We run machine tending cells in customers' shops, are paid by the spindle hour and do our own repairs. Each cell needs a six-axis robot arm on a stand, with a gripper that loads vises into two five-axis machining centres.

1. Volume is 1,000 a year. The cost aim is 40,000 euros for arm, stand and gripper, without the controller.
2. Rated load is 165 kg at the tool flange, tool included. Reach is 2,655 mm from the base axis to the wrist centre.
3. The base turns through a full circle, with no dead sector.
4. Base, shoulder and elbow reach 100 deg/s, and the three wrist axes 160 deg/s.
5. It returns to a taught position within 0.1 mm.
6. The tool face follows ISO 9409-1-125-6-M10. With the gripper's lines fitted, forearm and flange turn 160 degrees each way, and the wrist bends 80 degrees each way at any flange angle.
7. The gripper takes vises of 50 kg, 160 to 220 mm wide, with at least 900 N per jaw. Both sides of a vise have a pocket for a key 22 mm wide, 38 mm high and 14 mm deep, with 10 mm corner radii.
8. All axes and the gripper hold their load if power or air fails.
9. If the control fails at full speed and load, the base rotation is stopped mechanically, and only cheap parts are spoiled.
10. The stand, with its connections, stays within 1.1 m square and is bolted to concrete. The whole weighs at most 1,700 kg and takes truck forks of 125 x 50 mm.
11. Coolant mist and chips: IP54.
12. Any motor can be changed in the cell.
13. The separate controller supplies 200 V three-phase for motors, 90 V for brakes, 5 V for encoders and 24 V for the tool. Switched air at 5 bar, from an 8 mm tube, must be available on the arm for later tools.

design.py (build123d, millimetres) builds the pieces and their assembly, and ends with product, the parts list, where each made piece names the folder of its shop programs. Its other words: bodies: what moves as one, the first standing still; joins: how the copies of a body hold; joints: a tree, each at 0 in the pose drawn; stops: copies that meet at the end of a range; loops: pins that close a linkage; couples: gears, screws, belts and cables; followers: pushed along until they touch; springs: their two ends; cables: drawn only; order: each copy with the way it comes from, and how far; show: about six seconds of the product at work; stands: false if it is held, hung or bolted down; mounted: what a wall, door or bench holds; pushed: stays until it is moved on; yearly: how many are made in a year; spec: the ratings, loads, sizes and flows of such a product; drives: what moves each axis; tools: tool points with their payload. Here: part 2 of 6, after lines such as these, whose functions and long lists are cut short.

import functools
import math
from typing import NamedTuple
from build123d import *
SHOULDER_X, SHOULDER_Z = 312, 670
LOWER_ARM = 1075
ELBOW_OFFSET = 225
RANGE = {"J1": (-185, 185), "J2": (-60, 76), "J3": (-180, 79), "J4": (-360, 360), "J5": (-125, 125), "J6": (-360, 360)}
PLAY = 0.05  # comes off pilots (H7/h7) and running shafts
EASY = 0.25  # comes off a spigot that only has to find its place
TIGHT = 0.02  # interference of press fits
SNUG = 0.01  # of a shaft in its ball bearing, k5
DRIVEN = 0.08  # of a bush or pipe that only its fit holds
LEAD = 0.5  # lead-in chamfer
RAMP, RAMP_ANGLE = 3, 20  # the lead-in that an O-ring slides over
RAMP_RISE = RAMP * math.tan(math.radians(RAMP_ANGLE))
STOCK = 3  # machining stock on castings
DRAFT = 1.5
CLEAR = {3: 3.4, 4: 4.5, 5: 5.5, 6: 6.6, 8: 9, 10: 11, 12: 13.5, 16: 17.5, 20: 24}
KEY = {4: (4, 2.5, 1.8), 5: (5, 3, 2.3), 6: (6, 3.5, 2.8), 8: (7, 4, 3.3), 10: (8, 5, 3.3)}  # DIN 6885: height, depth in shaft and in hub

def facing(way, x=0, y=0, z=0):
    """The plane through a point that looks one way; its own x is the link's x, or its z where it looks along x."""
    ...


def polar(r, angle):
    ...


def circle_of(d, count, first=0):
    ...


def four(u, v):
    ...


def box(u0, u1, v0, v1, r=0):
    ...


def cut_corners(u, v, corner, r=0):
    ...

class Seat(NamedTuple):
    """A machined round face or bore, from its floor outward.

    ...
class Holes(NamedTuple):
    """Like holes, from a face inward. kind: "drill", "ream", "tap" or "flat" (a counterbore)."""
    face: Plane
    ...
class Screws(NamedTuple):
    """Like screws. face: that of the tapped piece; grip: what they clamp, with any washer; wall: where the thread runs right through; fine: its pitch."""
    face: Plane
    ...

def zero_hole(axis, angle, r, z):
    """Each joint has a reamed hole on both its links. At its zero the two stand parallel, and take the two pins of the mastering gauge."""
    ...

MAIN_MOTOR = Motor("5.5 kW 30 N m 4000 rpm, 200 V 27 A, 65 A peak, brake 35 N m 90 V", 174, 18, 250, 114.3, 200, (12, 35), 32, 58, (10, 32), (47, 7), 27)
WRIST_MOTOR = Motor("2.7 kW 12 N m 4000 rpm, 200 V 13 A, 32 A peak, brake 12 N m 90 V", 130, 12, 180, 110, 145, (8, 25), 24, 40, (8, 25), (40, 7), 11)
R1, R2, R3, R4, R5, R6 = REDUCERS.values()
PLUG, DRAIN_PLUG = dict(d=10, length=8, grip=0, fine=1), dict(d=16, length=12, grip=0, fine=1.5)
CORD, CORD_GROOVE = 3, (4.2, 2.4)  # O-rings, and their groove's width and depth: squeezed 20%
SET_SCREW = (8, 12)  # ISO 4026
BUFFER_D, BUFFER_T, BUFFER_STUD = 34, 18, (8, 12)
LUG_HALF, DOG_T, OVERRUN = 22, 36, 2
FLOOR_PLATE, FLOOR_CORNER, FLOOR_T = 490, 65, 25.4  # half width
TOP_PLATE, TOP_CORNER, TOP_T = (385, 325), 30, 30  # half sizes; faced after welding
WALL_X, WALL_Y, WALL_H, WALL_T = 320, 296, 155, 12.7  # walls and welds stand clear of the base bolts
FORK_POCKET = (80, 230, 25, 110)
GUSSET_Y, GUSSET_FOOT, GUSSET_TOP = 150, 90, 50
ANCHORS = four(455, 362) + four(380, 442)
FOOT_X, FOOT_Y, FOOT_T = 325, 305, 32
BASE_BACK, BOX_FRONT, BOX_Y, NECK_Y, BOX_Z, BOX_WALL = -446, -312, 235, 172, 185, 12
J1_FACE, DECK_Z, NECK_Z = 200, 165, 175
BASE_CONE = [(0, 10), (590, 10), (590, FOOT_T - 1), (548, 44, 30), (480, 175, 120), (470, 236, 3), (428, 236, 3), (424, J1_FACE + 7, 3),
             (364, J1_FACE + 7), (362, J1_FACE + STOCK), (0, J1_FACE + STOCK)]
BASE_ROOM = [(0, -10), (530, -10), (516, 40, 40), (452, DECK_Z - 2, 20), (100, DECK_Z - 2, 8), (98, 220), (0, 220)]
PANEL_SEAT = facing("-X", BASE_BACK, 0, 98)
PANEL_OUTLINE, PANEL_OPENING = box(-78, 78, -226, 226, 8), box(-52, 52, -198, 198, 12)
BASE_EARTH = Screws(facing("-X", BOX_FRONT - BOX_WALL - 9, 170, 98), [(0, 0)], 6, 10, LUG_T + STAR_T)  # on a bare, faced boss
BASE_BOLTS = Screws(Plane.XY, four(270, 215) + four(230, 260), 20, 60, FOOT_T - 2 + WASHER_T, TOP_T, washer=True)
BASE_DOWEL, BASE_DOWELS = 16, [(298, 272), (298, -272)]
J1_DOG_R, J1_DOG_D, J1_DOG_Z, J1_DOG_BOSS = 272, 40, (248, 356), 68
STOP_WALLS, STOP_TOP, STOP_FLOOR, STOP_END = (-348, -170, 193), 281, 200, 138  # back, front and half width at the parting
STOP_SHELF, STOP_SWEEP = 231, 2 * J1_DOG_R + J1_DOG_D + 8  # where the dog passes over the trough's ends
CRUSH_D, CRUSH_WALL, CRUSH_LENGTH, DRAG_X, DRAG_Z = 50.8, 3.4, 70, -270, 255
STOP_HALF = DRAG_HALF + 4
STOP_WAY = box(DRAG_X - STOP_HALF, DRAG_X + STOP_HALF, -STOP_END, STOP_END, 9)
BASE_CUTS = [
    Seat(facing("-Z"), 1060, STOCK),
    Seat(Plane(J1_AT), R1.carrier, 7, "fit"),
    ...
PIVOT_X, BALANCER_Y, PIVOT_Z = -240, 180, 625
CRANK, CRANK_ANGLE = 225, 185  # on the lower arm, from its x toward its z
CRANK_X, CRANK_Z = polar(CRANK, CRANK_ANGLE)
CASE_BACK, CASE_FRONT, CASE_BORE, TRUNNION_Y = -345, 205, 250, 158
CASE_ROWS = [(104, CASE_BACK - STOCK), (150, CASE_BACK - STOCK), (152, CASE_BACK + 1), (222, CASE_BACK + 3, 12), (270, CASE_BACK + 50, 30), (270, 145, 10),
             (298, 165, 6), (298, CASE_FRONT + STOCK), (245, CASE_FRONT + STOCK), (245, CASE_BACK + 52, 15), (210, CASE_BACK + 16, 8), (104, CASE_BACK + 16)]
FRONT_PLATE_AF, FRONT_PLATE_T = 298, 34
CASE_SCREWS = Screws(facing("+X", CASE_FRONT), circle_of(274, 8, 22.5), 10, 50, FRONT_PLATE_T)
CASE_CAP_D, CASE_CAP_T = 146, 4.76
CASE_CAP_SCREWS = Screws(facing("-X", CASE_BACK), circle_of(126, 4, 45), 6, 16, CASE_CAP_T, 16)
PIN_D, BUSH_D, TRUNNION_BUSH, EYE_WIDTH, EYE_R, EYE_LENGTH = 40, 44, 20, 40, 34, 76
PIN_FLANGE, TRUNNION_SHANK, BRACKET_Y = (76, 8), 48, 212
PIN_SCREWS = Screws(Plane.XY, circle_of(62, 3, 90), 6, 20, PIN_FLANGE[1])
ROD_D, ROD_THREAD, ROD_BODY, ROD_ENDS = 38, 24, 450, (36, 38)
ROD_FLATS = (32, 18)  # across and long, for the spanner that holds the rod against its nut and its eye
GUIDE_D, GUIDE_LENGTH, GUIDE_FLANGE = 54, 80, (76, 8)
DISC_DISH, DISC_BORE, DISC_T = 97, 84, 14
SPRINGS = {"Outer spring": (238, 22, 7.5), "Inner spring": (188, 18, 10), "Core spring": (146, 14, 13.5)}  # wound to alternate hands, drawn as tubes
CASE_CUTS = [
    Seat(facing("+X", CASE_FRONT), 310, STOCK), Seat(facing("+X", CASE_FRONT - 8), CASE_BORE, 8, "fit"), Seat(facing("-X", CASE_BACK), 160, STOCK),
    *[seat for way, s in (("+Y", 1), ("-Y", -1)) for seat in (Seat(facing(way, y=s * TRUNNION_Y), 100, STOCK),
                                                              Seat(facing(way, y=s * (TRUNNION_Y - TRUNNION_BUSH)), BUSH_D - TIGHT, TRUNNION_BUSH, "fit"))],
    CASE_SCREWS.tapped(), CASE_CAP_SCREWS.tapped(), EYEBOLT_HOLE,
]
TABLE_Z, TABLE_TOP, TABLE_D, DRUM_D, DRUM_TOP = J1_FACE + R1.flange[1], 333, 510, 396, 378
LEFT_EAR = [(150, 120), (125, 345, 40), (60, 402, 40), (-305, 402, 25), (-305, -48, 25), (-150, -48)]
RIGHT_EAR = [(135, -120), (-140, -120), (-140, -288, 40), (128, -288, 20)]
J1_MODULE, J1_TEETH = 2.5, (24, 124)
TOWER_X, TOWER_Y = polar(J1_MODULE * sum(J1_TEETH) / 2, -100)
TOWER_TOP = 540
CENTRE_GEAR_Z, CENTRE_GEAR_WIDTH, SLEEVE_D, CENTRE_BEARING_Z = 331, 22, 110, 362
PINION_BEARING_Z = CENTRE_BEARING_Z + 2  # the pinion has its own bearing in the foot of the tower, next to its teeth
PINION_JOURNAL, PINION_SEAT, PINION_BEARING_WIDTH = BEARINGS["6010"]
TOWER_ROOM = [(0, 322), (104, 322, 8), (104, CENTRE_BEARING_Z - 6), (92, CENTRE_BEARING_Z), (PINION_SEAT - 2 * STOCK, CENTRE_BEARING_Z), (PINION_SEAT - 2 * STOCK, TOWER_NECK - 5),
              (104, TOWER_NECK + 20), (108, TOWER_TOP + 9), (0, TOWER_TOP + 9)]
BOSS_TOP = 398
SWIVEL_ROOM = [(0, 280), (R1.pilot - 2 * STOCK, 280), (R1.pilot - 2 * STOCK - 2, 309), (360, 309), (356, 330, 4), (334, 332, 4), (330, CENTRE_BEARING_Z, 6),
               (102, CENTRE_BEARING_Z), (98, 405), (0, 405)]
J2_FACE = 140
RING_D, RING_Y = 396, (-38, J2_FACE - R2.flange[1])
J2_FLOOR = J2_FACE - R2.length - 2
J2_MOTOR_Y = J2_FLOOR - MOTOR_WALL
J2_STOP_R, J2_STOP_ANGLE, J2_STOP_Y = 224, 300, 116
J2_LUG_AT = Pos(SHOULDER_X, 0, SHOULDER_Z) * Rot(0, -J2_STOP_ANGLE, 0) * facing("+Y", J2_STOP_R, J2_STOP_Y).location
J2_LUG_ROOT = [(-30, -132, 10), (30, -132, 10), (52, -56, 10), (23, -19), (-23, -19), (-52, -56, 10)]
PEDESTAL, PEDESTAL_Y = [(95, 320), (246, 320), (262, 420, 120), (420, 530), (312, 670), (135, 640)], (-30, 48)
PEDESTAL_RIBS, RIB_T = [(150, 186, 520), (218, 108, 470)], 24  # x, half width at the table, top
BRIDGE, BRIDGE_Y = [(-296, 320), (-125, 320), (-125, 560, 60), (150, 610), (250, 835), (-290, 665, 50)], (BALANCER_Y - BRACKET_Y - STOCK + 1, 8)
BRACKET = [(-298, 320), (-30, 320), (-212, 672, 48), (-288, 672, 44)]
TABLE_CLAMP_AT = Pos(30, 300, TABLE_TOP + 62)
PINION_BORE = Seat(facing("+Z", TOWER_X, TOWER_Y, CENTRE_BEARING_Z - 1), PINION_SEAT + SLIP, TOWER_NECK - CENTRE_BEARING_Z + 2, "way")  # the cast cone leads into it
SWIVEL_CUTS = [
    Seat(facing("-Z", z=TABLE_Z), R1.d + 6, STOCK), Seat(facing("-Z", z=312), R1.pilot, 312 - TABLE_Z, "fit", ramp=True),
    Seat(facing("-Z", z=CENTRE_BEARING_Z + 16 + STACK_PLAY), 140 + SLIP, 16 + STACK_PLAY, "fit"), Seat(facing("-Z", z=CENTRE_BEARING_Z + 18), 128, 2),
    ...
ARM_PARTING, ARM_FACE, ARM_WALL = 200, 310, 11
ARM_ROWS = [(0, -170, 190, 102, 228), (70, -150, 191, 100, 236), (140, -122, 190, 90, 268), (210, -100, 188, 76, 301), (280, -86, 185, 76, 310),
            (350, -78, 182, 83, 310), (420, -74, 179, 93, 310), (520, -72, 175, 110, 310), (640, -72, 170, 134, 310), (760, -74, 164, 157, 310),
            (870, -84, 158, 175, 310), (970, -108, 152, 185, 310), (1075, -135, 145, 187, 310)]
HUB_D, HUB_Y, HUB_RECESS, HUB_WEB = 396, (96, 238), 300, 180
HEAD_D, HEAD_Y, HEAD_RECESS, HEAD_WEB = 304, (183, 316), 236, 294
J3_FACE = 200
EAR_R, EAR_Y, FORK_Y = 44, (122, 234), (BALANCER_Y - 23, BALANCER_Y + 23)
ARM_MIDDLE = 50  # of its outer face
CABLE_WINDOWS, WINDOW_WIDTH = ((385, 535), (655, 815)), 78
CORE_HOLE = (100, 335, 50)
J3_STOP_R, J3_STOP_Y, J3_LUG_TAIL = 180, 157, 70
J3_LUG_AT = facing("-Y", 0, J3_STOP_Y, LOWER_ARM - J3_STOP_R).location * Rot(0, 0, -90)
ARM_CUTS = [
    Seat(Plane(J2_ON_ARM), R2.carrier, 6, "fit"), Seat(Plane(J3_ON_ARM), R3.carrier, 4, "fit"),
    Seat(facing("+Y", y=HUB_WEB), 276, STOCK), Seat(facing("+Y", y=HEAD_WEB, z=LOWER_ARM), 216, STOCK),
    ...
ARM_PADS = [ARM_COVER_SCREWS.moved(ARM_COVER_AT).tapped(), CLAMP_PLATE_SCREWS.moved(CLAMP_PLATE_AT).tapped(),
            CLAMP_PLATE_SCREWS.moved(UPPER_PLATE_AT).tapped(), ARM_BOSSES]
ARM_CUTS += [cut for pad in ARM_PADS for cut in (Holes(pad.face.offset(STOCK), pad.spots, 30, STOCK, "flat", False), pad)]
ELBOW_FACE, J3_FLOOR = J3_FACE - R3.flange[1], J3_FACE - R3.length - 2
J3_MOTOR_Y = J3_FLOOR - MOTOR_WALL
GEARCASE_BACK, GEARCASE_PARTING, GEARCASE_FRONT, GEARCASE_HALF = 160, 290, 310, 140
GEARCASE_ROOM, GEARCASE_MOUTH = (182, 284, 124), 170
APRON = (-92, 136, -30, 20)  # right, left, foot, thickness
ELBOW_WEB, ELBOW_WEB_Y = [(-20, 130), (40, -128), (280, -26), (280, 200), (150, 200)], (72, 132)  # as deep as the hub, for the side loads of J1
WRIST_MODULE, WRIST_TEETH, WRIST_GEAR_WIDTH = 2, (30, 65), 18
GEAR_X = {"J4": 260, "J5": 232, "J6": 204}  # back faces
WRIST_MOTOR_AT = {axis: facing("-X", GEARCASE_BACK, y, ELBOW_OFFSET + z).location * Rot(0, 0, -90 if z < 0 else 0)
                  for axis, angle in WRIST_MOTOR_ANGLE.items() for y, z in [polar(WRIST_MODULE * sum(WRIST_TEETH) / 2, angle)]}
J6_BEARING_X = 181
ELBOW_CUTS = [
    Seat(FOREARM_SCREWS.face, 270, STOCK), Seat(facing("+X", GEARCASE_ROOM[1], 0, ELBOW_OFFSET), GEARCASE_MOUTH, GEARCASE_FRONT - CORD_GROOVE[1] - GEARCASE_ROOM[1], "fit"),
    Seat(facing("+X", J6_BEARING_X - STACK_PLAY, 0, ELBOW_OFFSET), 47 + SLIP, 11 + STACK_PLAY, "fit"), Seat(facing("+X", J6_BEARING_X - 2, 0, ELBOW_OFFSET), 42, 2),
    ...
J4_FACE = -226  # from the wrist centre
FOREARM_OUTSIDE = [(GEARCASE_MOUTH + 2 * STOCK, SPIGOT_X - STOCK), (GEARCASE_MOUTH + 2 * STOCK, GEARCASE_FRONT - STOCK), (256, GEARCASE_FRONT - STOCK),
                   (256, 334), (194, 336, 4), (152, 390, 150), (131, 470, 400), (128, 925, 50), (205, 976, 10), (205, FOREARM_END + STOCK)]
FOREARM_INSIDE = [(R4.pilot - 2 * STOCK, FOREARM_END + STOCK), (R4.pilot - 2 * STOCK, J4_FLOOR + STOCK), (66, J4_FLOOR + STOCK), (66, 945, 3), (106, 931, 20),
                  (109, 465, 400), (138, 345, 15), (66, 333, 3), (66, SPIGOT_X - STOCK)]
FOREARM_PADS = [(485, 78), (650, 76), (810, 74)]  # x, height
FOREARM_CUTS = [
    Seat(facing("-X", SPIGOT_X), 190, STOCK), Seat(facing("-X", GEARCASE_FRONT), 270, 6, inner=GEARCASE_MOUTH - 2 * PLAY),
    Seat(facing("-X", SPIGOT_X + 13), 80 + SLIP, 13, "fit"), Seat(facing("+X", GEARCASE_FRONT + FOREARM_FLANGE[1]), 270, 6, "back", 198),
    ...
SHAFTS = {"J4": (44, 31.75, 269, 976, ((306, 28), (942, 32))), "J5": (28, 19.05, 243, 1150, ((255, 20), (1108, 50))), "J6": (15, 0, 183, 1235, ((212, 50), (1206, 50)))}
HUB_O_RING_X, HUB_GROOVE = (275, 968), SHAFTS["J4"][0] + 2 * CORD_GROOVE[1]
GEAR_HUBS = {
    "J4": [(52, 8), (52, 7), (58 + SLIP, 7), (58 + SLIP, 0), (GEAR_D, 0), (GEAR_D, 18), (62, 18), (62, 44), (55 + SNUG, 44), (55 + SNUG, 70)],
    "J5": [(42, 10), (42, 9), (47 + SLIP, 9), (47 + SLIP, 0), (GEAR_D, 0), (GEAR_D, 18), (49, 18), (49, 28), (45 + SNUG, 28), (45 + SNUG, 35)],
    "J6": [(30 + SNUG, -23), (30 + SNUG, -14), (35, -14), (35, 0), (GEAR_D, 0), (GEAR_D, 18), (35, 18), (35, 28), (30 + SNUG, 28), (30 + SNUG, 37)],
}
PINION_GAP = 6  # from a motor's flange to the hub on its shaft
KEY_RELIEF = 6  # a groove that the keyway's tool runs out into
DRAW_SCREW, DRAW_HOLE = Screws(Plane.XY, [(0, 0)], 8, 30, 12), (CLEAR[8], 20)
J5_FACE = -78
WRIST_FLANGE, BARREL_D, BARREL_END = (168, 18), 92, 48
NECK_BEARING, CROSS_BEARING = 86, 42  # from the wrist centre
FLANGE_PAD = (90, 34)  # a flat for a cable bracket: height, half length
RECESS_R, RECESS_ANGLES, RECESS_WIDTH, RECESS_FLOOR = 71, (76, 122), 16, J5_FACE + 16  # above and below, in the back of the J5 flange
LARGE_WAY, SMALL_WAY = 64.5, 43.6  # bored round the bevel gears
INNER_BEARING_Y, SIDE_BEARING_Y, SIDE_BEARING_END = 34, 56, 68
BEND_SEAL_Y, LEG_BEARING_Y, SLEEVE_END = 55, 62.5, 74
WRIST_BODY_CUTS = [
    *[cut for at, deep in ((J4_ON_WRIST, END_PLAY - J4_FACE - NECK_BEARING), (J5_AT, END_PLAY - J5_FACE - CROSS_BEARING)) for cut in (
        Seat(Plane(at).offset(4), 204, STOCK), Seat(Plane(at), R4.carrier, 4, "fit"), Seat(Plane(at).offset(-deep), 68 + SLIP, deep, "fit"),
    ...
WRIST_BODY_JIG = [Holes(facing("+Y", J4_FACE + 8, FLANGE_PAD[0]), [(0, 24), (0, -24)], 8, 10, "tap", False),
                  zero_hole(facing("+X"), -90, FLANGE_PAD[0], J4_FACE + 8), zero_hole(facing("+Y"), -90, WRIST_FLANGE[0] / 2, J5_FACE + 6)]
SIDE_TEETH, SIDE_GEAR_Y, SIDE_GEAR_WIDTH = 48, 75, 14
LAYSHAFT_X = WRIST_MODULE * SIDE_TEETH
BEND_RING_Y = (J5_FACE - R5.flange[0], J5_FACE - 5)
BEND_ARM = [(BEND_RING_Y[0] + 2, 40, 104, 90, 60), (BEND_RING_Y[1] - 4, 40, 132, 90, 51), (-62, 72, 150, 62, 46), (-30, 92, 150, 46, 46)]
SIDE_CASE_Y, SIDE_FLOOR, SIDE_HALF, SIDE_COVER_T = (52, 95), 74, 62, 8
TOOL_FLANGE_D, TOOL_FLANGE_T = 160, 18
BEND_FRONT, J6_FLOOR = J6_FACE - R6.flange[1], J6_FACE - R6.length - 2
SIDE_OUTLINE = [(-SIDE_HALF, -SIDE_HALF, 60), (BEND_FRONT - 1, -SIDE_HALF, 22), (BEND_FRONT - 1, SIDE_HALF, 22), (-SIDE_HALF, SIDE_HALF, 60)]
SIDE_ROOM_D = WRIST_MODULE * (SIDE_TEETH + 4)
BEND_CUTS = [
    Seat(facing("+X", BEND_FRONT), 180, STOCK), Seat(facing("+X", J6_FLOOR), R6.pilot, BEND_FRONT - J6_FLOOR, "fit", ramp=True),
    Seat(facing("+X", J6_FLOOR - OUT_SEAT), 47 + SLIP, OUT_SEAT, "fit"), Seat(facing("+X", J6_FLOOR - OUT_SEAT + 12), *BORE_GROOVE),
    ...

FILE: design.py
BEND_JIG = [Holes(facing("+Z", z=SIDE_HALF), [(32, 76), (64, 76)], 8, 8, "tap", False),
            zero_hole(facing("+Y"), -90, R5.d / 2, -94), zero_hole(facing("+X"), 0, R6.d / 2, BEND_FRONT - 9)]
# the tool face is ISO 9409-1-125-6-M10; from here on z runs from it back into the wrist
J6_ON_FLANGE = Pos(0, 0, TOOL_FLANGE_T) * Rot(0, 0, 30)
J6_OUT_SCREWS = R6.out_screws(J6_ON_FLANGE, 20, TOOL_FLANGE_T - 9)
TOOL_CIRCLE, TOOL_RECESS, FLANGE_SPIGOT = 125, (80, 8), 5
FLANGE_PORT = Screws(facing("-Z", z=TOOL_RECESS[1] + 3), [(0, 0)], **PLUG, wall=TOOL_FLANGE_T + FLANGE_SPIGOT - TOOL_RECESS[1] - 3)
ADAPTER_D, ADAPTER_T, ADAPTER_NECK, ADAPTER_FLAT = 188, 24, 96, 88
TOOL_SCREWS = Screws(facing("-Z"), circle_of(TOOL_CIRCLE, 6, 30), 10, 25, ADAPTER_T - 11, TOOL_FLANGE_T + 4, washer=True)

# ---------------------------------------------------------------- gripper
BEAM_Y, BEAM_HALF, BEAM_TOP, BEAM_FOOT, BEAM_CHAMFER = (-165, 215), 55, -90, -165, 5
CHANNEL_HALF, CHANNEL_TOP, BEAM_PILOT = 28, -112, (32, 4)
SPINDLE_Z, GRIP_MOTOR_Z = -138, -28
BELT_CASE_T, BELT_CASE_FLOOR, END_FOOT, END_T, LID_T = 62, 16, -198, 20, 3.04
BELT_CASE = [(-BEAM_HALF, END_FOOT, 6), (BEAM_HALF, END_FOOT, 6), (BEAM_HALF, 14, 40), (-BEAM_HALF, 14, 40)]
BELT_ROOM = box(-30, 30, SPINDLE_Z - 30, GRIP_MOTOR_Z + 32, 20)
HOOD_TOP, HOOD_SLOPE, HOOD_T, HOOD_FROM, HOOD_SKIRT = -36, 25, 1.52, 105, -116
END_PLATE = [(-BEAM_HALF, END_FOOT, 6), (BEAM_HALF, END_FOOT, 6), (BEAM_HALF, HOOD_TOP - HOOD_SLOPE, 4), (BEAM_HALF - HOOD_SLOPE, HOOD_TOP, 4),
             (HOOD_SLOPE - BEAM_HALF, HOOD_TOP, 4), (-BEAM_HALF, HOOD_TOP - HOOD_SLOPE, 4)]
BEAM_SCREWS = Screws(facing("-Z", z=BEAM_TOP), four(16, 28), 10, 35, 12, washer=True)  # tightened to 50 N m, as the adapter's are
BEAM_DOWEL, BEAM_DOWELS = 12, [(34, 0), (-34, 0)]  # they clock the beam on its adapter, and bear the peak torque of J6
END_SPOTS = [(x, z) for x in (-42, 42) for z in (-108, -142)]
END_DOWEL, END_DOWELS = 6, [(-42, -125), (42, -125)]  # they line the ball screw up with the rails
FIXED_SEAT, FLOAT = 12, 1  # a circlip holds the bearing in the belt case, and the other one can slide so far each way
BELT_CASE_SCREWS = Screws(facing("-Y", y=BEAM_Y[0]), END_SPOTS, 8, 65, BELT_CASE_T - 12)
END_SCREWS = Screws(facing("+Y", y=BEAM_Y[1]), [(x, -z) for x, z in END_SPOTS], 8, 25, END_T - 9)
LID_SCREWS = Screws(facing("-Y", y=BEAM_Y[0] - BELT_CASE_T), [(x, z) for x in (-43, 43) for z in (-184, -40)], 4, 12, LID_T)
GRIP_MOTOR_AT = facing("+Y", 0, BEAM_Y[0], GRIP_MOTOR_Z).location
GRIP_MOTOR_SCREWS = Screws(facing("-Z"), four(21, 21), 5, 25, BELT_CASE_FLOOR)
GRIP_MOTOR_PILOT, TAKE_UP = 40, 3  # the motor slides in slots to tension the belt
PULLEY_TEETH, PULLEY_D, PULLEY_Y, BELT_WIDTH = 24, 37.4, BEAM_Y[0] - BELT_CASE_FLOOR - 8, 16  # T5
PULLEY_SCREW = Screws(Plane.XY, [(0, 0)], 5, 12, 2.5)  # with a washer, in the end of each pulley's shaft
RAIL_X, RAIL_LENGTH, RAIL_HEIGHT, CARRIAGE_HOLES = 44.5, 324, 30, four(16, 25)  # profile rail 20 with long carriages
RAIL_SCREWS = Screws(facing("-Z", z=BEAM_FOOT), [(x, y) for x in (-RAIL_X, RAIL_X) for y in range(-150, 151, 60)], 5, 20, 9)
JAW_Y, JAW_TRAVEL, JAW_HALF, JAW_T, JAW_POST = 85, (-38, 30), (67, 34), 20, (21.5, 12, -116)
JAW_TOP = BEAM_FOOT - RAIL_HEIGHT
# x and z of the milled edges that each rail, and one carriage of each jaw, are pushed against
RAIL_SHOULDER, JAW_SHOULDER = (RAIL_X - 10, BEAM_FOOT - 3), (RAIL_X - 22, JAW_TOP + 5)
NUT_BORE = 28.5  # each nut finds its place on the spindle before its screws are tightened
JAW_SCREWS = Screws(facing("-Z", z=JAW_TOP), [(x + a, b) for x in (-RAIL_X, RAIL_X) for a, b in CARRIAGE_HOLES], 5, 25, JAW_T)
NUT_SCREWS = Screws(facing("+Y", 0, -JAW_POST[1], SPINDLE_Z), circle_of(38, 4, 45), 5, 30, 2 * JAW_POST[1], 10)
FINGER_T = 25.4
FINGER = [(-27, 0), (67, 0, 45), (66, -95, 100), (50, -167, 5), (22, -167, 3), (22, -30, 10), (-27, -30)]  # from the jaw's middle and underside
FINGER_SCREWS = Screws(facing("-Z", z=JAW_TOP - JAW_T), [(0, 17), (0, -3)], 8, 45, 30)
# Each pad is a key that enters a pocket of its own shape in the vise, which can then neither slide nor turn
PAD_Z, PAD_OUTLINE, PAD_T, PAD_LEAD = -148, box(-11, 11, -19, 19, 10), 14, 2
HOOD_SCREWS = [Screws(facing(way, s * BEAM_HALF, 160, -106), [(0, 30), (0, -30)], 4, 8, HOOD_T) for way, s in (("+X", 1), ("-X", -1))]
DRIVER_AT = Pos(0, 165, BEAM_TOP)
DRIVER_SCREWS = Screws(Plane.XY, [(40, 0), (-40, 0)], 4, 10, 3)
STAY_T, STAY_HALF, STAY_ANGLE, STAY_RUN, STAY_Z = 4.76, 36, 50, 98, (-24, 14, 126)
STAY_SCREWS = Screws(facing("+X", ADAPTER_FLAT, 0, -12), [(0, 14), (0, -14)], 6, 16, STAY_T)
STAY_X = ADAPTER_FLAT + STAY_RUN * math.sin(math.radians(STAY_ANGLE))
HOSE_D, HOSE_CLAMP_D = 42, 80
HOSE_CLAMP_AT = Pos(STAY_X + STAY_T + HOSE_CLAMP_D / 2, 0, STAY_Z[2] - 14)
HOSE_CLAMP_SCREWS = Screws(facing("-X", -HOSE_CLAMP_D / 2), [(0, 22), (0, -22)], 6, 16, STAY_T)
HOLDER_HEIGHT, HOLDER_REACH = 42, 190
# middles and directions of the hose's wear rings, from J3
WEAR_RINGS = [((790, 35, 364), (1, 0.13, -0.03)), ((1020, 65, 368), (1, 0.04, -0.08)), ((1160, 58, 344), (1, -0.04, -0.1)), ((1385, 48, 334), (1, -0.13, -0.16))]


# ================================================================ features
def outline(corners, plane=Plane.XY):
    """A sketch through corners (u, v) or (u, v, radius)."""
    with BuildSketch(plane) as sketch:
        Polygon(*[corner[:2] for corner in corners], align=None)
        for u, v, *radius in corners:
            if any(radius):
                fillet(sketch.vertices().sort_by_distance((u, v, 0))[0], radius[0])
    return sketch.sketch


def circles(d, spots=((0, 0),), plane=Plane.XY):
    with BuildSketch(plane) as sketch:
        with Locations(*spots):
            Circle(d / 2)
    return sketch.sketch


def slot(length, width, plane):
    with BuildSketch(plane) as sketch:
        SlotOverall(length, width)
    return sketch.sketch


def pad(corners, start, end, plane=Plane.XY, draft=0, mode=Mode.ADD):
    return extrude(outline(corners, plane.offset(start)), end - start, dir=plane.z_dir, taper=draft, mode=mode)


def rod(d, start, end, plane=Plane.XY, spots=((0, 0),), mode=Mode.ADD):
    return extrude(circles(d, spots, plane.offset(start)), end - start, dir=plane.z_dir, mode=mode)


def turn(rows, plane=Plane.XY, mode=Mode.ADD):
    """Revolves a half section of rows (diameter, z) or (diameter, z, radius) about the plane's normal."""
    section = outline([(d / 2, *rest) for d, *rest in rows], Plane(plane.origin, plane.x_dir, -plane.y_dir))
    return revolve(section, Axis(plane.origin, plane.z_dir), mode=mode)


def ring(bore, d, start, end):
    return [(bore, start), (d, start), (d, end), (bore, end)]


def chamfered(rows, size=LEAD):
    """A half section with a lead-in on each outer corner but those of small drilled holes."""
    points = [Vector(d / 2, z) for d, z in rows]
    sense = sum(a.cross(b).Z for a, b in zip(points, points[1:] + points[:1]))
    result, small = [], 6 if all(d for d, _ in rows) else 0
    for before, corner, after in zip(points[-1:] + points, points, points[1:] + points[:1]):
        into, out = corner - before, after - corner
        if corner.X > small and into.cross(out).Z * sense > 0 and min(into.length, out.length) > 2 * size:
            result += [corner - into.normalized() * size, corner + out.normalized() * size]
        else:
            result.append(corner)
    return [(2 * p.X, p.Y) for p in result]


def machine(cuts):
    """Cuts seats and holes."""
    for cut in cuts:
        if isinstance(cut, Seat):
            length, rise = (RAMP, RAMP_RISE) if cut.ramp else (LEAD, LEAD)
            mouth = [(cut.d, cut.depth - length), (cut.d + 2 * rise, cut.depth)] if cut.kind == "fit" else [(cut.d, cut.depth)]
            turn([(cut.inner, 0), (cut.d, 0), *mouth, (cut.inner, cut.depth)], cut.floor, Mode.SUBTRACT)
        else:
            rod(cut.d, -cut.depth, 0, cut.face, cut.spots, Mode.SUBTRACT)
            if cut.kind == "tap" and not cut.through:
                rod(cut.d - cut.pitch(), -cut.depth - 1.5 * cut.pitch(), -cut.depth, cut.face, cut.spots, Mode.SUBTRACT)


def blend(part, radius):
    """Rounds the corners that the last feature has made with the body."""
    fillet(part.edges(Select.NEW), radius)


def keyway(bore, width, start, end):
    pad(box(0, bore / 2 + KEY[width][2], -width / 2, width / 2), start, end, mode=Mode.SUBTRACT)


def key_place(shaft, width, z):
    return facing("+X", shaft / 2 - KEY[width][1], 0, z).location


def keyseat(shaft, key, z):
    extrude(slot(key[1], key[0], Plane(key_place(shaft, key[0], z))), KEY[key[0]][0], mode=Mode.SUBTRACT)


BACKLASH = 0.12


def tooth_gaps(module, teeth, z):
    """All that lies outside involute teeth of 20 degrees, with a tooth on +x."""
    pitch = module * teeth / 2
    base, root, tip = pitch * math.cos(math.radians(20)), pitch - 1.25 * module, pitch + module + 0.1

    def half(r):
        pressure, nominal = math.acos(min(1, base / r)), math.radians(20)
        return math.degrees((math.pi * module / 2 - BACKLASH) / (2 * pitch) + math.tan(nominal) - nominal - math.tan(pressure) + pressure)

    flank = [max(root, base), pitch, tip]
    with BuildSketch(Plane.XY.offset(z)) as sketch:
        Circle(tip + 2)
        edges = []
        for k in range(teeth):
            middle, following = 360 * k / teeth, 360 * (k + 1) / teeth
            for side in (-1, 1):
                edges.append(Edge.make_three_point_arc(*[polar(r, middle + side * half(r)) for r in flank]))
                if base > root:
                    edges.append(Edge.make_line(*[polar(r, middle + side * half(r)) for r in (root, base)]))
            edges.append(Edge.make_line(polar(tip, middle - half(tip)), polar(tip, middle + half(tip))))
            edges.append(Edge.make_line(polar(root, middle + half(root)), polar(root, following - half(root))))
        add(Face(Wire(edges)), mode=Mode.SUBTRACT)
    return sketch.sketch


def cut_teeth(module, teeth, start, end):
    extrude(tooth_gaps(module, teeth, start), end - start, dir=(0, 0, 1), mode=Mode.SUBTRACT)


def strip(path, thickness, radius, plane):
    """The edge of a bent sheet whose middle runs through path."""
    with BuildSketch(plane) as sketch:
        with BuildLine():
            FilletPolyline(*path, radius=radius + thickness / 2)
        trace(line_width=thickness)
    return sketch.sketch


def turned(rows, cuts=()):
    with BuildPart() as piece:
        turn(chamfered(rows))
        machine(cuts)
    return piece.part


def plate(corners, thickness, cuts=(), windows=()):
    with BuildPart() as piece:
        pad(corners, 0, thickness)
        for window in windows:
            pad(window, 0, thickness, mode=Mode.SUBTRACT)
        machine(cuts)
    return piece.part


def machined(casting, cuts):
    with BuildPart() as piece:
        add(casting)
        machine(cuts)
    return piece.part


# ================================================================ riser
TOP_PLATE_CUTS = [BASE_BOLTS.moved(Pos(0, 0, TOP_T)).tapped(), Holes(Plane.XY.offset(TOP_T), BASE_DOWELS, BASE_DOWEL, BASE_DOWEL, "ream", False)]
FLOOR_PLATE_CUTS = [Holes(Plane.XY.offset(FLOOR_T), ANCHORS, CLEAR[20], FLOOR_T)]


def make_floor_plate():
    return plate(cut_corners(FLOOR_PLATE, FLOOR_PLATE, FLOOR_CORNER, 10), FLOOR_T, FLOOR_PLATE_CUTS)


def make_top_plate():
    return plate(cut_corners(*TOP_PLATE, TOP_CORNER, 10), TOP_T, TOP_PLATE_CUTS)


def make_side_wall():
    near, far, low, high = FORK_POCKET
    return plate(box(-WALL_X, WALL_X, 0, WALL_H), WALL_T, windows=[box(near, far, low, high, 10), box(-far, -near, low, high, 10)])


def make_end_wall():
    return plate(box(WALL_T - WALL_Y, WALL_Y - WALL_T, 0, WALL_H), WALL_T)


def make_gusset():
    return plate([(0, 0), (GUSSET_FOOT, 0), (GUSSET_FOOT, 15), (GUSSET_TOP, WALL_H), (0, WALL_H)], WALL_T)


# ================================================================ castings
@functools.cache
def base_skin():
    back = BASE_BACK - 5.5
    with BuildPart() as base:
        for corners, top, lean in ((box(back, BOX_FRONT, -BOX_Y, BOX_Y, 16), BOX_Z, 1.1), (box(BOX_FRONT - 40, -100, -NECK_Y, NECK_Y, 16), NECK_Z, DRAFT),
                                   (box(-FOOT_X, FOOT_X, -FOOT_Y, FOOT_Y, 36), FOOT_T, 3)):
            with BuildPart() as block:
                pad(corners, -STOCK, top, draft=lean)
                fillet(block.edges().group_by(Axis.Z)[-1], 7)
        turn(BASE_CONE)
        with BuildPart() as trough:
            rear, front, half = STOP_WALLS
            pad(box(rear, front, -half, half, 16), -STOCK, STOP_TOP, draft=1.1)
            fillet(trough.edges().group_by(Axis.Z)[-1], 4)
            turn([(0, 170), (R1.d - 20, 170), (R1.d - 16, STOP_SHELF), (STOP_SWEEP, STOP_SHELF, 16), (STOP_SWEEP + 3, STOP_TOP + 1), (0, STOP_TOP + 1)],
                 mode=Mode.SUBTRACT)
        length, width = STOP_END - STOCK - 2, STOP_HALF - STOCK - 2
        pad(box(DRAG_X - width, DRAG_X + width, -length, length, 8), STOP_FLOOR + STOCK, STOP_TOP, draft=-DRAFT, mode=Mode.SUBTRACT)
    return base.part


@functools.cache
def base_casting():
    with BuildPart() as base:
        add(base_skin())
        turn(BASE_ROOM, mode=Mode.SUBTRACT)
        inside = BOX_Y - BOX_WALL - 5
        pad(box(BASE_BACK + 16, BOX_FRONT - BOX_WALL - 5, -inside, inside, 12), BOX_WALL, BOX_Z - BOX_WALL, mode=Mode.SUBTRACT)
        pad(PANEL_OPENING, -30, 20, PANEL_SEAT, mode=Mode.SUBTRACT)
        pad(box(-58, 62, -150, 150, 20), -290, -30, PANEL_SEAT, mode=Mode.SUBTRACT)  # cable way
        rod(24, -6, STOCK, BASE_EARTH.face)
    return base.part


def make_base():
    with BuildPart() as base:
        add(base_casting())
        machine(BASE_CUTS)
        pad(STOP_WAY, STOP_FLOOR, STOP_TOP, mode=Mode.SUBTRACT)
    return base.part


def stop_lug(at, inward, outward, root):
    """A lug that narrows from its root to just beyond its buffers."""
    half = LUG_HALF + root * math.tan(math.radians(DRAFT))
    pad(box(-inward, outward, -half, half, 2), -root, BUFFER_D / 2, Plane(at), draft=DRAFT)


def table_outline():
    with BuildSketch(Plane.XY.offset(TABLE_Z - STOCK)) as sketch:
        Circle(TABLE_D / 2)
        add(outline(LEFT_EAR))
        add(outline(RIGHT_EAR))
        fillet([v for v in sketch.vertices() if abs(math.hypot(v.X, v.Y) - TABLE_D / 2) < 0.01 and abs(v.Y) > 1], 25)
    return sketch.sketch


def tower_outline(z, grow):
    """A round tower with a lobe for each screw of the motor."""
    with BuildSketch(Plane((TOWER_X, TOWER_Y, z))) as sketch:
        Circle(70 + grow)
        for angle in (45, 135):
            SlotCenterToCenter(MAIN_MOTOR.circle, 28 + 2 * grow, rotation=angle)
        fillet([v for v in sketch.vertices() if abs(math.hypot(v.X, v.Y) - 70 - grow) < 0.01 and abs(v.Y) > 1], 20 - grow)
    return sketch.sketch


@functools.cache
def swivel_casting():
    shoulder = facing("+Y", SHOULDER_X, 0, SHOULDER_Z)
    right, left = RING_Y[0] - STOCK, RING_Y[1] + STOCK
    outer = BALANCER_Y + BRACKET_Y
    with BuildPart() as swivel:
        extrude(table_outline(), TABLE_TOP - TABLE_Z + STOCK, taper=2)
        fillet(swivel.edges().group_by(Axis.Z)[-1], 7)
        turn([(0, 320), (DRUM_D + 16, 320), (DRUM_D + 16, TABLE_TOP - 1), (DRUM_D, TABLE_TOP + 4, 6), (DRUM_D - 14, DRUM_TOP, 18), (180, DRUM_TOP, 8),
              (160, BOSS_TOP, 6), (0, BOSS_TOP)])
        loft([tower_outline(320, 5), tower_outline(TOWER_TOP + STOCK, 0)], ruled=True)
        pad(box(-62, 62, -26, 26, 14), TABLE_TOP - TABLE_CLAMP_AT.position.Z - 10, STOCK, Plane(TABLE_CLAMP_AT), draft=3)
        pad(box(225, 272, 4, 36, 6), TABLE_Z - STOCK, 385, draft=DRAFT)
        turn([(0, TABLE_Z - STOCK), (J1_DOG_BOSS, TABLE_Z - STOCK), (J1_DOG_BOSS - 4, J1_DOG_Z[1] + 8, 6), (0, J1_DOG_Z[1] + 8)], Plane((J1_DOG_R, 0, 0)))
        for corners, (start, end) in ((PEDESTAL, PEDESTAL_Y), (BRIDGE, BRIDGE_Y)):
            with BuildPart() as wall:
                pad(corners, -end, -start, Plane.XZ)
                fillet([edge for face in wall.faces().filter_by(Axis.Y) for edge in face.edges() if edge.center().Z > 321], 8)
        for x, half, top in PEDESTAL_RIBS:
            middle = sum(PEDESTAL_Y) / 2
            with BuildPart() as rib:
                pad([(middle - half, 320), (middle + half, 320), (PEDESTAL_Y[1] - 8, top + 10), (PEDESTAL_Y[0] + 8, top + 10)], x - RIB_T / 2, x + RIB_T / 2, Plane.YZ)
                fillet([edge for edge in rib.edges() if 321 < edge.center().Z < top], 6)
        with BuildPart() as bracket:
            pad(BRACKET, -outer - 20, 70 - outer, Plane.XZ)
            pad([(outer - 46, 310), (outer + 7, 310), (outer + 1, 690), (outer - 37, 690)], -400, 0, Plane.YZ, mode=Mode.INTERSECT)
            fillet([edge for face in bracket.faces().sort_by(SortBy.AREA)[-2:] for edge in face.edges() if edge.center().Z > 321], 6)
        pad(box(-40, 40, -226, -150, 10), -26, 50, shoulder)
        pad(J2_LUG_ROOT, -40, 20, Plane(J2_LUG_AT * Plane.YZ.location))
        rod(RING_D + 14, left, J2_STOP_Y, shoulder, mode=Mode.SUBTRACT)
        stop_lug(J2_LUG_AT, 19, 19, 21)
        turn([(0, right), (RING_D, right, 10), (RING_D, left, 4), (0, left)], shoulder)
        turn([(0, right - 1), (300, right - 1), (270, J2_MOTOR_Y - STOCK, 12), (MAIN_MOTOR.pilot - 2 * STOCK, J2_MOTOR_Y - STOCK),
              (MAIN_MOTOR.pilot - 2 * STOCK, J2_FLOOR + STOCK), (R2.pilot - 2 * STOCK, J2_FLOOR + STOCK, 3),
              (R2.pilot - 2 * STOCK, left + 1), (0, left + 1)], shoulder, Mode.SUBTRACT)
        turn(SWIVEL_ROOM, mode=Mode.SUBTRACT)
        turn(TOWER_ROOM, Plane((TOWER_X, TOWER_Y, 0)), Mode.SUBTRACT)
    return swivel.part


def make_swivel_body():
    return machined(swivel_casting(), [*SWIVEL_CUTS, PINION_BORE])


def arm_section(z, back, front, inner, outer, wall=0):
    """Flat outside, a crease on the parting line, and flanks that lean in toward the inner side."""
    out, lean = 0.06 * (outer - ARM_PARTING), 0.2 * (ARM_PARTING - inner)
    edge, round_ = min(16, 0.5 * (outer - ARM_PARTING)), min(36, 0.55 * (ARM_PARTING - inner))
    if wall:
        corners = [(back + wall + lean, inner + wall, 24), (front - wall - lean, inner + wall, 24), (front - wall - 2, ARM_PARTING + 35, 40),
                   (front - wall - out, outer - wall, 10), (back + wall + out, outer - wall, 10), (back + wall + 2, ARM_PARTING + 35, 40)]
    else:
        corners = [(back + lean, inner, round_), (front - lean, inner, round_), (front, ARM_PARTING), (front - out, outer, edge),
                   (back + out, outer, edge), (back, ARM_PARTING)]
    return outline(corners, Plane.XY.offset(z))


def barrel(d, start, end, edge):
    """A hub that is drafted both ways from the lower arm's parting."""
    return [(0, start), (d - 0.08 * (ARM_PARTING - start), start, min(edge, 6)), (d, ARM_PARTING), (d - 0.08 * (end - ARM_PARTING), end, edge), (0, end)]


@functools.cache
def lower_arm_skin():
    hub, head = facing("+Y"), facing("+Y", z=LOWER_ARM)
    with BuildPart() as arm:
        loft([arm_section(*row) for row in ARM_ROWS])
        turn([(0, 40), (R2.d + 40, 40), (R2.d + 10, HUB_Y[0] + 1), (0, HUB_Y[0] + 1)], hub, Mode.SUBTRACT)
        turn(barrel(HUB_D, *HUB_Y, 14), hub.rotated((0, -90, 0)))
        turn(barrel(HEAD_D, *HEAD_Y, 12), head.rotated((0, 90, 0)))
        turn(barrel(2 * EAR_R + 4, EAR_Y[0], EAR_Y[1] + STOCK, 4), facing("+Y", CRANK_X, 0, CRANK_Z))
        for end, side in zip(RANGE["J2"], (-1, 1)):
            dog = facing("-Y", y=ARM_PARTING).rotated((0, -J2_STOP_ANGLE - end - side * OVERRUN, 0))
            face = LUG_HALF + BUFFER_T - (ARM_PARTING - J2_STOP_Y) * math.tan(math.radians(DRAFT))
            pad(box(168, J2_STOP_R + 19, side * face, side * (face + DOG_T + 4), 5), 0, 100, dog, draft=DRAFT)
        turn([(0, HUB_WEB + STOCK), (HUB_RECESS, HUB_WEB + STOCK, 10), (HUB_RECESS + 14, 245), (HUB_RECESS + 110, 330), (0, 330)], hub, Mode.SUBTRACT)
        turn([(0, HEAD_WEB + STOCK), (HEAD_RECESS - 6, HEAD_WEB + STOCK, 5), (HEAD_RECESS + 16, 330), (0, 330)], head, Mode.SUBTRACT)
        turn([(0, 90), (R2.pilot + 34, 90), (R2.pilot + 28, J2_FACE - 6, 6), (R2.carrier - 5, J2_FACE - 6), (R2.carrier - 6, J2_FACE - STOCK),
              (0, J2_FACE - STOCK)], hub, Mode.SUBTRACT)
        turn([(0, 170), (R3.pilot + 14, 170), (R3.pilot + 10, J3_FACE - 4, 3), (R3.carrier - 6, J3_FACE - 4), (R3.carrier - 7, J3_FACE - STOCK),
              (142, J3_FACE - STOCK), (134, HEAD_WEB - 14, 10), (0, HEAD_WEB - 14)], head, Mode.SUBTRACT)
        for holes in ARM_PADS:
            for spot in holes.spots:
                turn([(0, -16), (28, -16), (24, STOCK), (0, STOCK)], Plane(holes.face.location * Pos(*spot)))
        stop_lug(J3_LUG_AT, 20, J3_LUG_TAIL, 30)
        pad(box(-36, 36, HUB_D / 2 - 20, HUB_D / 2 + 1, 3), ARM_PARTING, ARM_PARTING + 20, hub, draft=1.1)  # the gate is ground off this pad
    return arm.part


@functools.cache
def lower_arm_room():
    """The hollow of the beam and its head, with the cable windows, the core hole and the hole for the crank pin."""
    head = facing("+Y", z=LOWER_ARM)
    with BuildPart() as room:
        loft([arm_section(*row, ARM_WALL) for row in ARM_ROWS[2:-1]])
        turn([(0, 40), (R2.d + 66, 40), (R2.d + 34, 100), (376, 140), (350, 245), (440, 330), (0, 330)], facing("+Y"), Mode.SUBTRACT)
        rod(HEAD_D - 32, 150, 330, head, mode=Mode.SUBTRACT)
        rod(HEAD_D - 28, J3_FACE + 12, HEAD_WEB - 12, head)
        rod(R3.carrier + 4, 150, 330, head, mode=Mode.SUBTRACT)
        for holes in ARM_PADS:
            rod(26, -30, 0, holes.face, holes.spots, Mode.SUBTRACT)
        pad(box(-60, J3_LUG_TAIL + 10, -100, 70, 10), -42, 0, Plane(J3_LUG_AT), mode=Mode.SUBTRACT)  # the wall is thicker under the lug
        for start, end in CABLE_WINDOWS:
            pad(box(-WINDOW_WIDTH / 2, WINDOW_WIDTH / 2, -end, -start, 36), -25, 30, facing("+Y", ARM_MIDDLE, ARM_FACE), draft=2)
        rod(PIN_D - 3, EAR_Y[0] - 1, EAR_Y[1] + 12, facing("+Y", CRANK_X, 0, CRANK_Z))
        x, z, d = CORE_HOLE
        turn([(0, -25), (d + 2, -25), (d - 2, 30), (0, 30)], facing("+Y", x, ARM_FACE, z))
    return room.part


@functools.cache
def fork_gap():
    """The gap between the ears that hold the balancer's rod."""
    with BuildPart() as gap:
        pad(box(-330, -100, -115, 180), *FORK_Y, facing("+Y").rotated((0, 180 - CRANK_ANGLE, 0)))
        rod(2 * (CRANK - EYE_R - 9), *FORK_Y, facing("+Y"), mode=Mode.SUBTRACT)
    return gap.part


@functools.cache
def lower_arm_casting():
    with BuildPart() as arm:
        add(lower_arm_skin())
        add(lower_arm_room(), mode=Mode.SUBTRACT)
        add(fork_gap(), mode=Mode.SUBTRACT)
    return arm.part


def make_lower_arm():
    return machined(lower_arm_casting(), ARM_CUTS)

@functools.cache
def elbow_casting():
    parting, axis, side = facing("-X", GEARCASE_PARTING, 0, ELBOW_OFFSET), facing("+X", z=ELBOW_OFFSET), facing("+Y")
    right, left, foot, thickness = APRON
    back, front, half = GEARCASE_ROOM
    floor = J3_FLOOR + STOCK
    with BuildPart() as elbow:
        pad(box(-GEARCASE_HALF, GEARCASE_HALF, -GEARCASE_HALF, GEARCASE_HALF, 30), 0, GEARCASE_PARTING - GEARCASE_BACK + STOCK, parting, draft=1)
        pad(box(foot - ELBOW_OFFSET, -100, right, left, 16), 0, thickness, parting, draft=3)
        turn([(0, GEARCASE_PARTING), (262, GEARCASE_PARTING), (256, GEARCASE_FRONT + STOCK), (0, GEARCASE_FRONT + STOCK)], axis)
        with BuildPart() as web:
            pad(ELBOW_WEB, -ELBOW_WEB_Y[1], -ELBOW_WEB_Y[0], Plane.XZ)
            fillet([edge for face in web.faces().filter_by(Axis.Y) for edge in face.edges()], 6)
        for end, way in zip(RANGE["J3"], (-1, 1)):
            dog, face = facing("-Y").rotated((0, 90 - end - way * OVERRUN, 0)), LUG_HALF + BUFFER_T
            pad(box(148, J3_STOP_R + 17, way * face, way * (face + 2 * DOG_T), 4), -J3_STOP_Y - 14, 20 - ELBOW_WEB_Y[1], dog)
        turn([(0, J3_MOTOR_Y - STOCK), (244, J3_MOTOR_Y - STOCK, 3), (272, 88, 8), (274, 112, 3), (298, 112, 5), (298, ELBOW_FACE + STOCK), (0, ELBOW_FACE + STOCK)], side)
        rod(24, 96, 114, side, R3.case_spots())
        turn([(0, 55), (MAIN_MOTOR.pilot - 2 * STOCK, 55), (MAIN_MOTOR.pilot - 2 * STOCK, floor), (R3.pilot - 2 * STOCK, floor, 3), (R3.pilot - 2 * STOCK, 150), (0, 150)],
             side, Mode.SUBTRACT)
        pad(box(-half, half, -half, half, 50), back, front, axis, mode=Mode.SUBTRACT)
        turn([(0, back - 1), (72, back - 1), (66, J6_BEARING_X + 11), (0, J6_BEARING_X + 11)], axis)
        rod(GEARCASE_MOUTH - 2 * STOCK, front - 1, GEARCASE_FRONT + 9, axis, mode=Mode.SUBTRACT)
        for at in WRIST_MOTOR_AT.values():
            rod(WRIST_MOTOR.pilot - 2 * STOCK, -25, 9, Plane(at), mode=Mode.SUBTRACT)
    return elbow.part


def make_elbow_housing():
    return machined(elbow_casting(), ELBOW_CUTS)


@functools.cache
def forearm_casting():
    with BuildPart() as forearm:
        turn(FOREARM_OUTSIDE + FOREARM_INSIDE, facing("+X").rotated((180, 0, 0)))
        for x, z in FOREARM_PADS:
            turn([(0, -18), (48, -18), (26, 0, 3), (0, 0)], facing("+Z", x, 0, z))
    return forearm.part


def make_forearm():
    return machined(forearm_casting(), FOREARM_CUTS)


def wrist_flange_rows(face, edge=0):
    """A cast flange with stock on both sides, from its axis to its back."""
    d, thickness = WRIST_FLANGE
    return [(0, face - 4 - STOCK), (d, face - 4 - STOCK), (d, face + thickness + 2, edge)]


@functools.cache
def wrist_body_room():
    with BuildPart() as room:
        core = LARGE_WAY - 1
        turn([(0, J4_FACE - 12), (core, J4_FACE - 12), (core, 6 - NECK_BEARING), (70, 6.5 - NECK_BEARING), (70, -27), (54, -25), (54, -20), (0, -20)], facing("+X"))
        turn([(0, J5_FACE - 12), (61, J5_FACE - 12), (61, 4 - CROSS_BEARING), (72, 6 - CROSS_BEARING), (72, 28, 4), (39, 29), (39, 60), (0, 60)], facing("+Y"))
    return room.part


@functools.cache
def wrist_body_skin():
    with BuildPart() as body:
        turn(wrist_flange_rows(J5_FACE, 8) + [(128, J5_FACE + 26, 10), (BARREL_D, -28, 20), (BARREL_D, BARREL_END + STOCK, 3), (0, BARREL_END + STOCK)], facing("+Y"))
        turn(wrist_flange_rows(J4_FACE) + [(114, J4_FACE + 22, 3), (110, -170, 20), (88, -135, 60), (84, 0), (0, 0)], facing("+X"))
        blend(body, 10)
        pad(box(-FLANGE_PAD[1], FLANGE_PAD[1], -FLANGE_PAD[0], -60, 4), J4_FACE - 4 - STOCK, J4_FACE + WRIST_FLANGE[1] + 2, facing("+X"))
    return body.part


@functools.cache
def wrist_body_casting():
    with BuildPart() as body:
        add(wrist_body_skin())
        add(wrist_body_room(), mode=Mode.SUBTRACT)
    return body.part


def make_wrist_body():
    with BuildPart() as body:
        add(wrist_body_casting())
        machine(WRIST_BODY_CUTS + WRIST_BODY_JIG)
        with BuildSketch(facing("+Y", y=RECESS_FLOOR)):
            for side in (-1, 1):
                start, end = sorted(side * angle for angle in RECESS_ANGLES)
                SlotArc(Edge.make_circle(RECESS_R, start_angle=start, end_angle=end), RECESS_WIDTH)
        extrude(amount=-RECESS_FLOOR, mode=Mode.SUBTRACT)
    return body.part


@functools.cache
def bend_casting():
    axis, cross, layshaft = facing("+X"), facing("+Y"), facing("+Y", LAYSHAFT_X)
    with BuildPart() as housing:
        pad(SIDE_OUTLINE, SIDE_CASE_Y[0], SIDE_CASE_Y[1] + STOCK, cross)
        fillet(housing.edges().group_by(Axis.Y)[0], 8)
        turn([(0, 98), (64, 98, 10), (R6.d, 126, 10), (R6.d, BEND_FRONT + STOCK), (0, BEND_FRONT + STOCK)], axis)
        turn([(0, -44), (60, -44, 20), (62, 60), (0, 60)], layshaft)
        with BuildPart():
            loft([outline([(back, -root, 4), (front, -tip, 10), (front, tip, 10), (back, root, 4)], cross.offset(y)) for y, back, front, root, tip in BEND_ARM], ruled=True)
            turn([(0, -140), (WRIST_FLANGE[0] + 8, -140), (WRIST_FLANGE[0] + 8, J5_FACE + 30, 10), (0, J5_FACE + 30)], cross.rotated((0, 180, 0)), Mode.SUBTRACT)
        turn([(R5.pilot - 2 * STOCK, BEND_RING_Y[0] - STOCK), (R5.d, BEND_RING_Y[0] - STOCK), (R5.d, BEND_RING_Y[1], 3), (R5.pilot - 2 * STOCK, BEND_RING_Y[1])], cross)
        rod(SIDE_ROOM_D - 2 * STOCK, SIDE_FLOOR + STOCK, SIDE_CASE_Y[1] + STOCK, cross, [(0, 0), (LAYSHAFT_X, 0)], Mode.SUBTRACT)
        turn([(0, SIDE_CASE_Y[0]), (86, SIDE_CASE_Y[0]), (86, BEND_SEAL_Y + STOCK), (94, BEND_SEAL_Y + STOCK), (94, SIDE_CASE_Y[1]), (0, SIDE_CASE_Y[1])], cross, Mode.SUBTRACT)
        turn([(0, -25), (40, -25, 4), (40, SIDE_CASE_Y[1]), (0, SIDE_CASE_Y[1])], layshaft, Mode.SUBTRACT)
        turn([(0, LAYSHAFT_X), (38, LAYSHAFT_X), (38, J6_FLOOR + STOCK), (R6.pilot - 2 * STOCK, J6_FLOOR + STOCK, 3), (R6.pilot - 2 * STOCK, BEND_FRONT + 9),
              (0, BEND_FRONT + 9)], axis, Mode.SUBTRACT)
    return housing.part


def make_bend_housing():
    return machined(bend_casting(), BEND_CUTS + BEND_JIG)


@functools.cache
def balancer_casting():
    with BuildPart() as case:
        turn(CASE_ROWS, facing("+X"))
        for way in ("+Y", "-Y"):
            turn([(0, 124), (92, 124), (80, TRUNNION_Y + STOCK), (0, TRUNNION_Y + STOCK)], facing(way))
            blend(case, 6)
            rod(BUSH_D - 2 * STOCK, 0, TRUNNION_Y + STOCK, facing(way), mode=Mode.SUBTRACT)
    return case.part


def make_balancer_case():
    return machined(balancer_casting(), CASE_CUTS)


# ================================================================ balancer
FRONT_PLATE_AT = facing("+X", CASE_FRONT).location
FRONT_PLATE_CUTS = [
    Seat(facing("+Z", z=FRONT_PLATE_T), 340, STOCK), Seat(facing("+Z", z=-6), GUIDE_D, FRONT_PLATE_T + 6, "fit"),
    Seat(facing("-Z", z=-6), 270, STOCK), Seat(facing("-Z"), 340, 6, inner=CASE_BORE - EASY), CASE_SCREWS.seen_from(FRONT_PLATE_AT).passed(),
]


@functools.cache
def front_plate_casting():
    half = FRONT_PLATE_AF / 2
    with BuildPart() as front:
        pad(cut_corners(half, half, half * (1 - math.tan(math.pi / 8)), 20), -STOCK, FRONT_PLATE_T + STOCK, draft=2)
        turn([(0, -6 - STOCK), (CASE_BORE + 5, -6 - STOCK), (CASE_BORE + 7, -STOCK), (0, -STOCK)])
        turn([(90, 12, 6), (220, 12, 6), (236, FRONT_PLATE_T + 4), (82, FRONT_PLATE_T + 4)], mode=Mode.SUBTRACT)
    return front.part


def make_front_plate():
    return machined(front_plate_casting(), FRONT_PLATE_CUTS)


GUIDE_BORE = ROD_D + PLAY + DRIVEN  # pressing it in takes the last of these away
GUIDE_ROWS = [(GUIDE_BORE, -GUIDE_LENGTH), (GUIDE_D + DRIVEN, -GUIDE_LENGTH), (GUIDE_D + DRIVEN, 0), (GUIDE_FLANGE[0], 0), GUIDE_FLANGE, (GUIDE_BORE, GUIDE_FLANGE[1])]
ROD_CHAMFER, RELIEF = 1.5, (19.6, 6)  # the round relief lies behind the thread for the eye
ROD_ROWS = [(0, -ROD_ENDS[1]), (ROD_THREAD, -ROD_ENDS[1]), (ROD_THREAD, 0), (ROD_D, 0), (ROD_D, ROD_BODY), (ROD_THREAD, ROD_BODY),
            (ROD_THREAD, ROD_BODY + ROD_ENDS[0]), (0, ROD_BODY + ROD_ENDS[0])]
DISC_D, DISC_SPIGOT, DISC_BEVEL = SPRINGS["Outer spring"][0] - 8, SPRINGS["Core spring"][0] - 2 * SPRINGS["Core spring"][1] - 2, 8
DISC_ROWS = [(0, 0), (DISC_SPIGOT, 0), (DISC_SPIGOT, -DISC_DISH), (DISC_D, -DISC_DISH), (DISC_D, DISC_BEVEL - DISC_DISH - DISC_T),
             (DISC_D - 2 * DISC_BEVEL, -DISC_DISH - DISC_T), (DISC_BORE, -DISC_DISH - DISC_T), (DISC_BORE, -DISC_T), (0, -DISC_T)]
DISC_CUTS = [Holes(Plane.XY, [(0, 0)], ROD_THREAD + 1, DISC_T)]
TRUNNION_REACH = BRACKET_Y - TRUNNION_Y - 0.3
TRUNNION_ROWS = [(0, PIN_FLANGE[1]), PIN_FLANGE, (PIN_FLANGE[0], 0), (TRUNNION_SHANK - 0.03, 0), (TRUNNION_SHANK - 0.03, -TRUNNION_REACH),
                 (PIN_D - PLAY, -TRUNNION_REACH), (PIN_D - PLAY, 1 - TRUNNION_REACH - TRUNNION_BUSH), (0, 1 - TRUNNION_REACH - TRUNNION_BUSH)]
CRANK_PIN_ROWS = [(0, PIN_FLANGE[1]), PIN_FLANGE, (PIN_FLANGE[0], 0), (PIN_D - PLAY, 0), (PIN_D - PLAY, EAR_Y[0] - EAR_Y[1] + 2), (0, EAR_Y[0] - EAR_Y[1] + 2)]
EYE_OUTLINE = [(-EYE_LENGTH, -EYE_R, 8), (EYE_R, -EYE_R, EYE_R - 1), (EYE_R, EYE_R, EYE_R - 1), (-EYE_LENGTH, EYE_R, 8)]
EYE_SET_SCREW = Holes(facing("+Y", 20 - EYE_LENGTH, EYE_R, EYE_WIDTH / 2), [(0, 0)], SET_SCREW[0], EYE_R - ROD_THREAD / 2 + 1, "tap")  # locks the eye on the rod
EYE_CUTS = [Seat(Plane.XY, BUSH_D - TIGHT, EYE_WIDTH, "fit"), Screws(facing("-X", -EYE_LENGTH, 0, EYE_WIDTH / 2), [(0, 0)], ROD_THREAD, ROD_ENDS[0], 0).tapped(), EYE_SET_SCREW]


def make_rod_guide():
    return turned(GUIDE_ROWS)


def make_balancer_rod():
    with BuildPart() as piece:
        turn(chamfered(ROD_ROWS, ROD_CHAMFER))
        with Locations((0, 0, ROD_BODY + RELIEF[1] / 2)):
            Torus(sum(RELIEF) / 2, RELIEF[1] / 2 - 0.01, mode=Mode.SUBTRACT)
        for side in (-1, 1):
            pad(box(side * ROD_FLATS[0] / 2, side * ROD_D, -ROD_D, ROD_D), ROD_BODY - ROD_FLATS[1], ROD_BODY, mode=Mode.SUBTRACT)
    return piece.part


def make_spring_disc():
    return turned(DISC_ROWS, DISC_CUTS)


def make_trunnion_pin():
    return turned(TRUNNION_ROWS, [PIN_SCREWS.passed()])


def make_crank_pin():
    return turned(CRANK_PIN_ROWS, [PIN_SCREWS.passed()])


def make_rod_eye():
    return plate(EYE_OUTLINE, EYE_WIDTH, EYE_CUTS)


def make_balancer_cap():
    with BuildPart() as cap:
        rod(CASE_CAP_D, 0, CASE_CAP_T)
        machine([CASE_CAP_SCREWS._replace(face=Plane.XY).passed()])
    return cap.part


def make_balancer_spring(name):
    d, wire, _ = SPRINGS[name]
    return make_ring(d - 2 * wire, d, SPRING_FITTED)


# ================================================================ gears and shafts
def pinion_rows(motor, hub, tip, start, end, journal=()):
    """A gear on a long hub that is drawn on to a motor's shaft; z runs from the motor's flange along its shaft."""
    seat, (shank, head) = motor.shaft_length + DRAW_SCREW.grip, DRAW_HOLE
    outside = [(hub, PINION_GAP), *(journal or [(hub, start)]), (tip, start), (tip, end)] if tip > hub else [(hub, PINION_GAP), (hub, end)]
    return [(motor.shaft, PINION_GAP), *outside, (head, end), (head, seat), (shank, seat), (shank, motor.shaft_length), (motor.shaft, motor.shaft_length)]


J1_STALK, J1_SHOULDER = PINION_JOURNAL - 2, TOWER_TOP - PINION_BEARING_Z
J1_CLIP_FACE = J1_SHOULDER - PINION_BEARING_WIDTH
J1_CLIP_GROOVE = (47, J1_CLIP_FACE - 2.15, J1_CLIP_FACE)  # DIN 471, 50
JOURNALS = {"J1": [(J1_STALK, J1_CLIP_FACE - 7), (PINION_JOURNAL + SNUG, J1_CLIP_FACE - 7), (PINION_JOURNAL + SNUG, J1_SHOULDER)]}
# motor, hub, module, teeth, and where they start and end
PINIONS = {"J1": (MAIN_MOTOR, J1_STALK, J1_MODULE, J1_TEETH[0], J1_SHOULDER, TOWER_TOP - CENTRE_GEAR_Z + 2),
           **{axis: (WRIST_MOTOR, 40, WRIST_MODULE, WRIST_TEETH[0], x - GEARCASE_BACK - 1, x - GEARCASE_BACK + WRIST_GEAR_WIDTH + 1) for axis, x in GEAR_X.items()}}
PINION_ROWS = {axis: pinion_rows(motor, hub, module * (teeth + 2), start, end, JOURNALS.get(axis)) for axis, (motor, hub, module, teeth, start, end) in PINIONS.items()}
GEAR_ROWS = {axis: [(SHAFTS[axis][0] - TIGHT, rows[0][1]), *rows, (SHAFTS[axis][0] - TIGHT, rows[-1][1])] for axis, rows in GEAR_HUBS.items()}
GEAR_KEYWAYS = {axis: (30 if axis == "J4" else rows[0][1], rows[-1][1]) for axis, rows in GEAR_ROWS.items()}
# diameter, start and end of the grooves in a gear's bore
GEAR_GROOVES = {"J4": [(HUB_GROOVE, HUB_O_RING_X[0] - GEAR_X["J4"], HUB_O_RING_X[0] - GEAR_X["J4"] + CORD_GROOVE[0]), (50, GEAR_KEYWAYS["J4"][0] - KEY_RELIEF, GEAR_KEYWAYS["J4"][0])]}
CENTRE_HUB = CENTRE_BEARING_Z - CENTRE_GEAR_Z
CENTRE_GEAR_ROWS = [(SLEEVE_D, 0), (J1_MODULE * (J1_TEETH[1] + 2), 0), (J1_MODULE * (J1_TEETH[1] + 2), CENTRE_GEAR_WIDTH), (122, CENTRE_GEAR_WIDTH),
                    (122, CENTRE_HUB), (SLEEVE_D, CENTRE_HUB)]
SIDE_HUB = SIDE_BEARING_END - SIDE_GEAR_Y
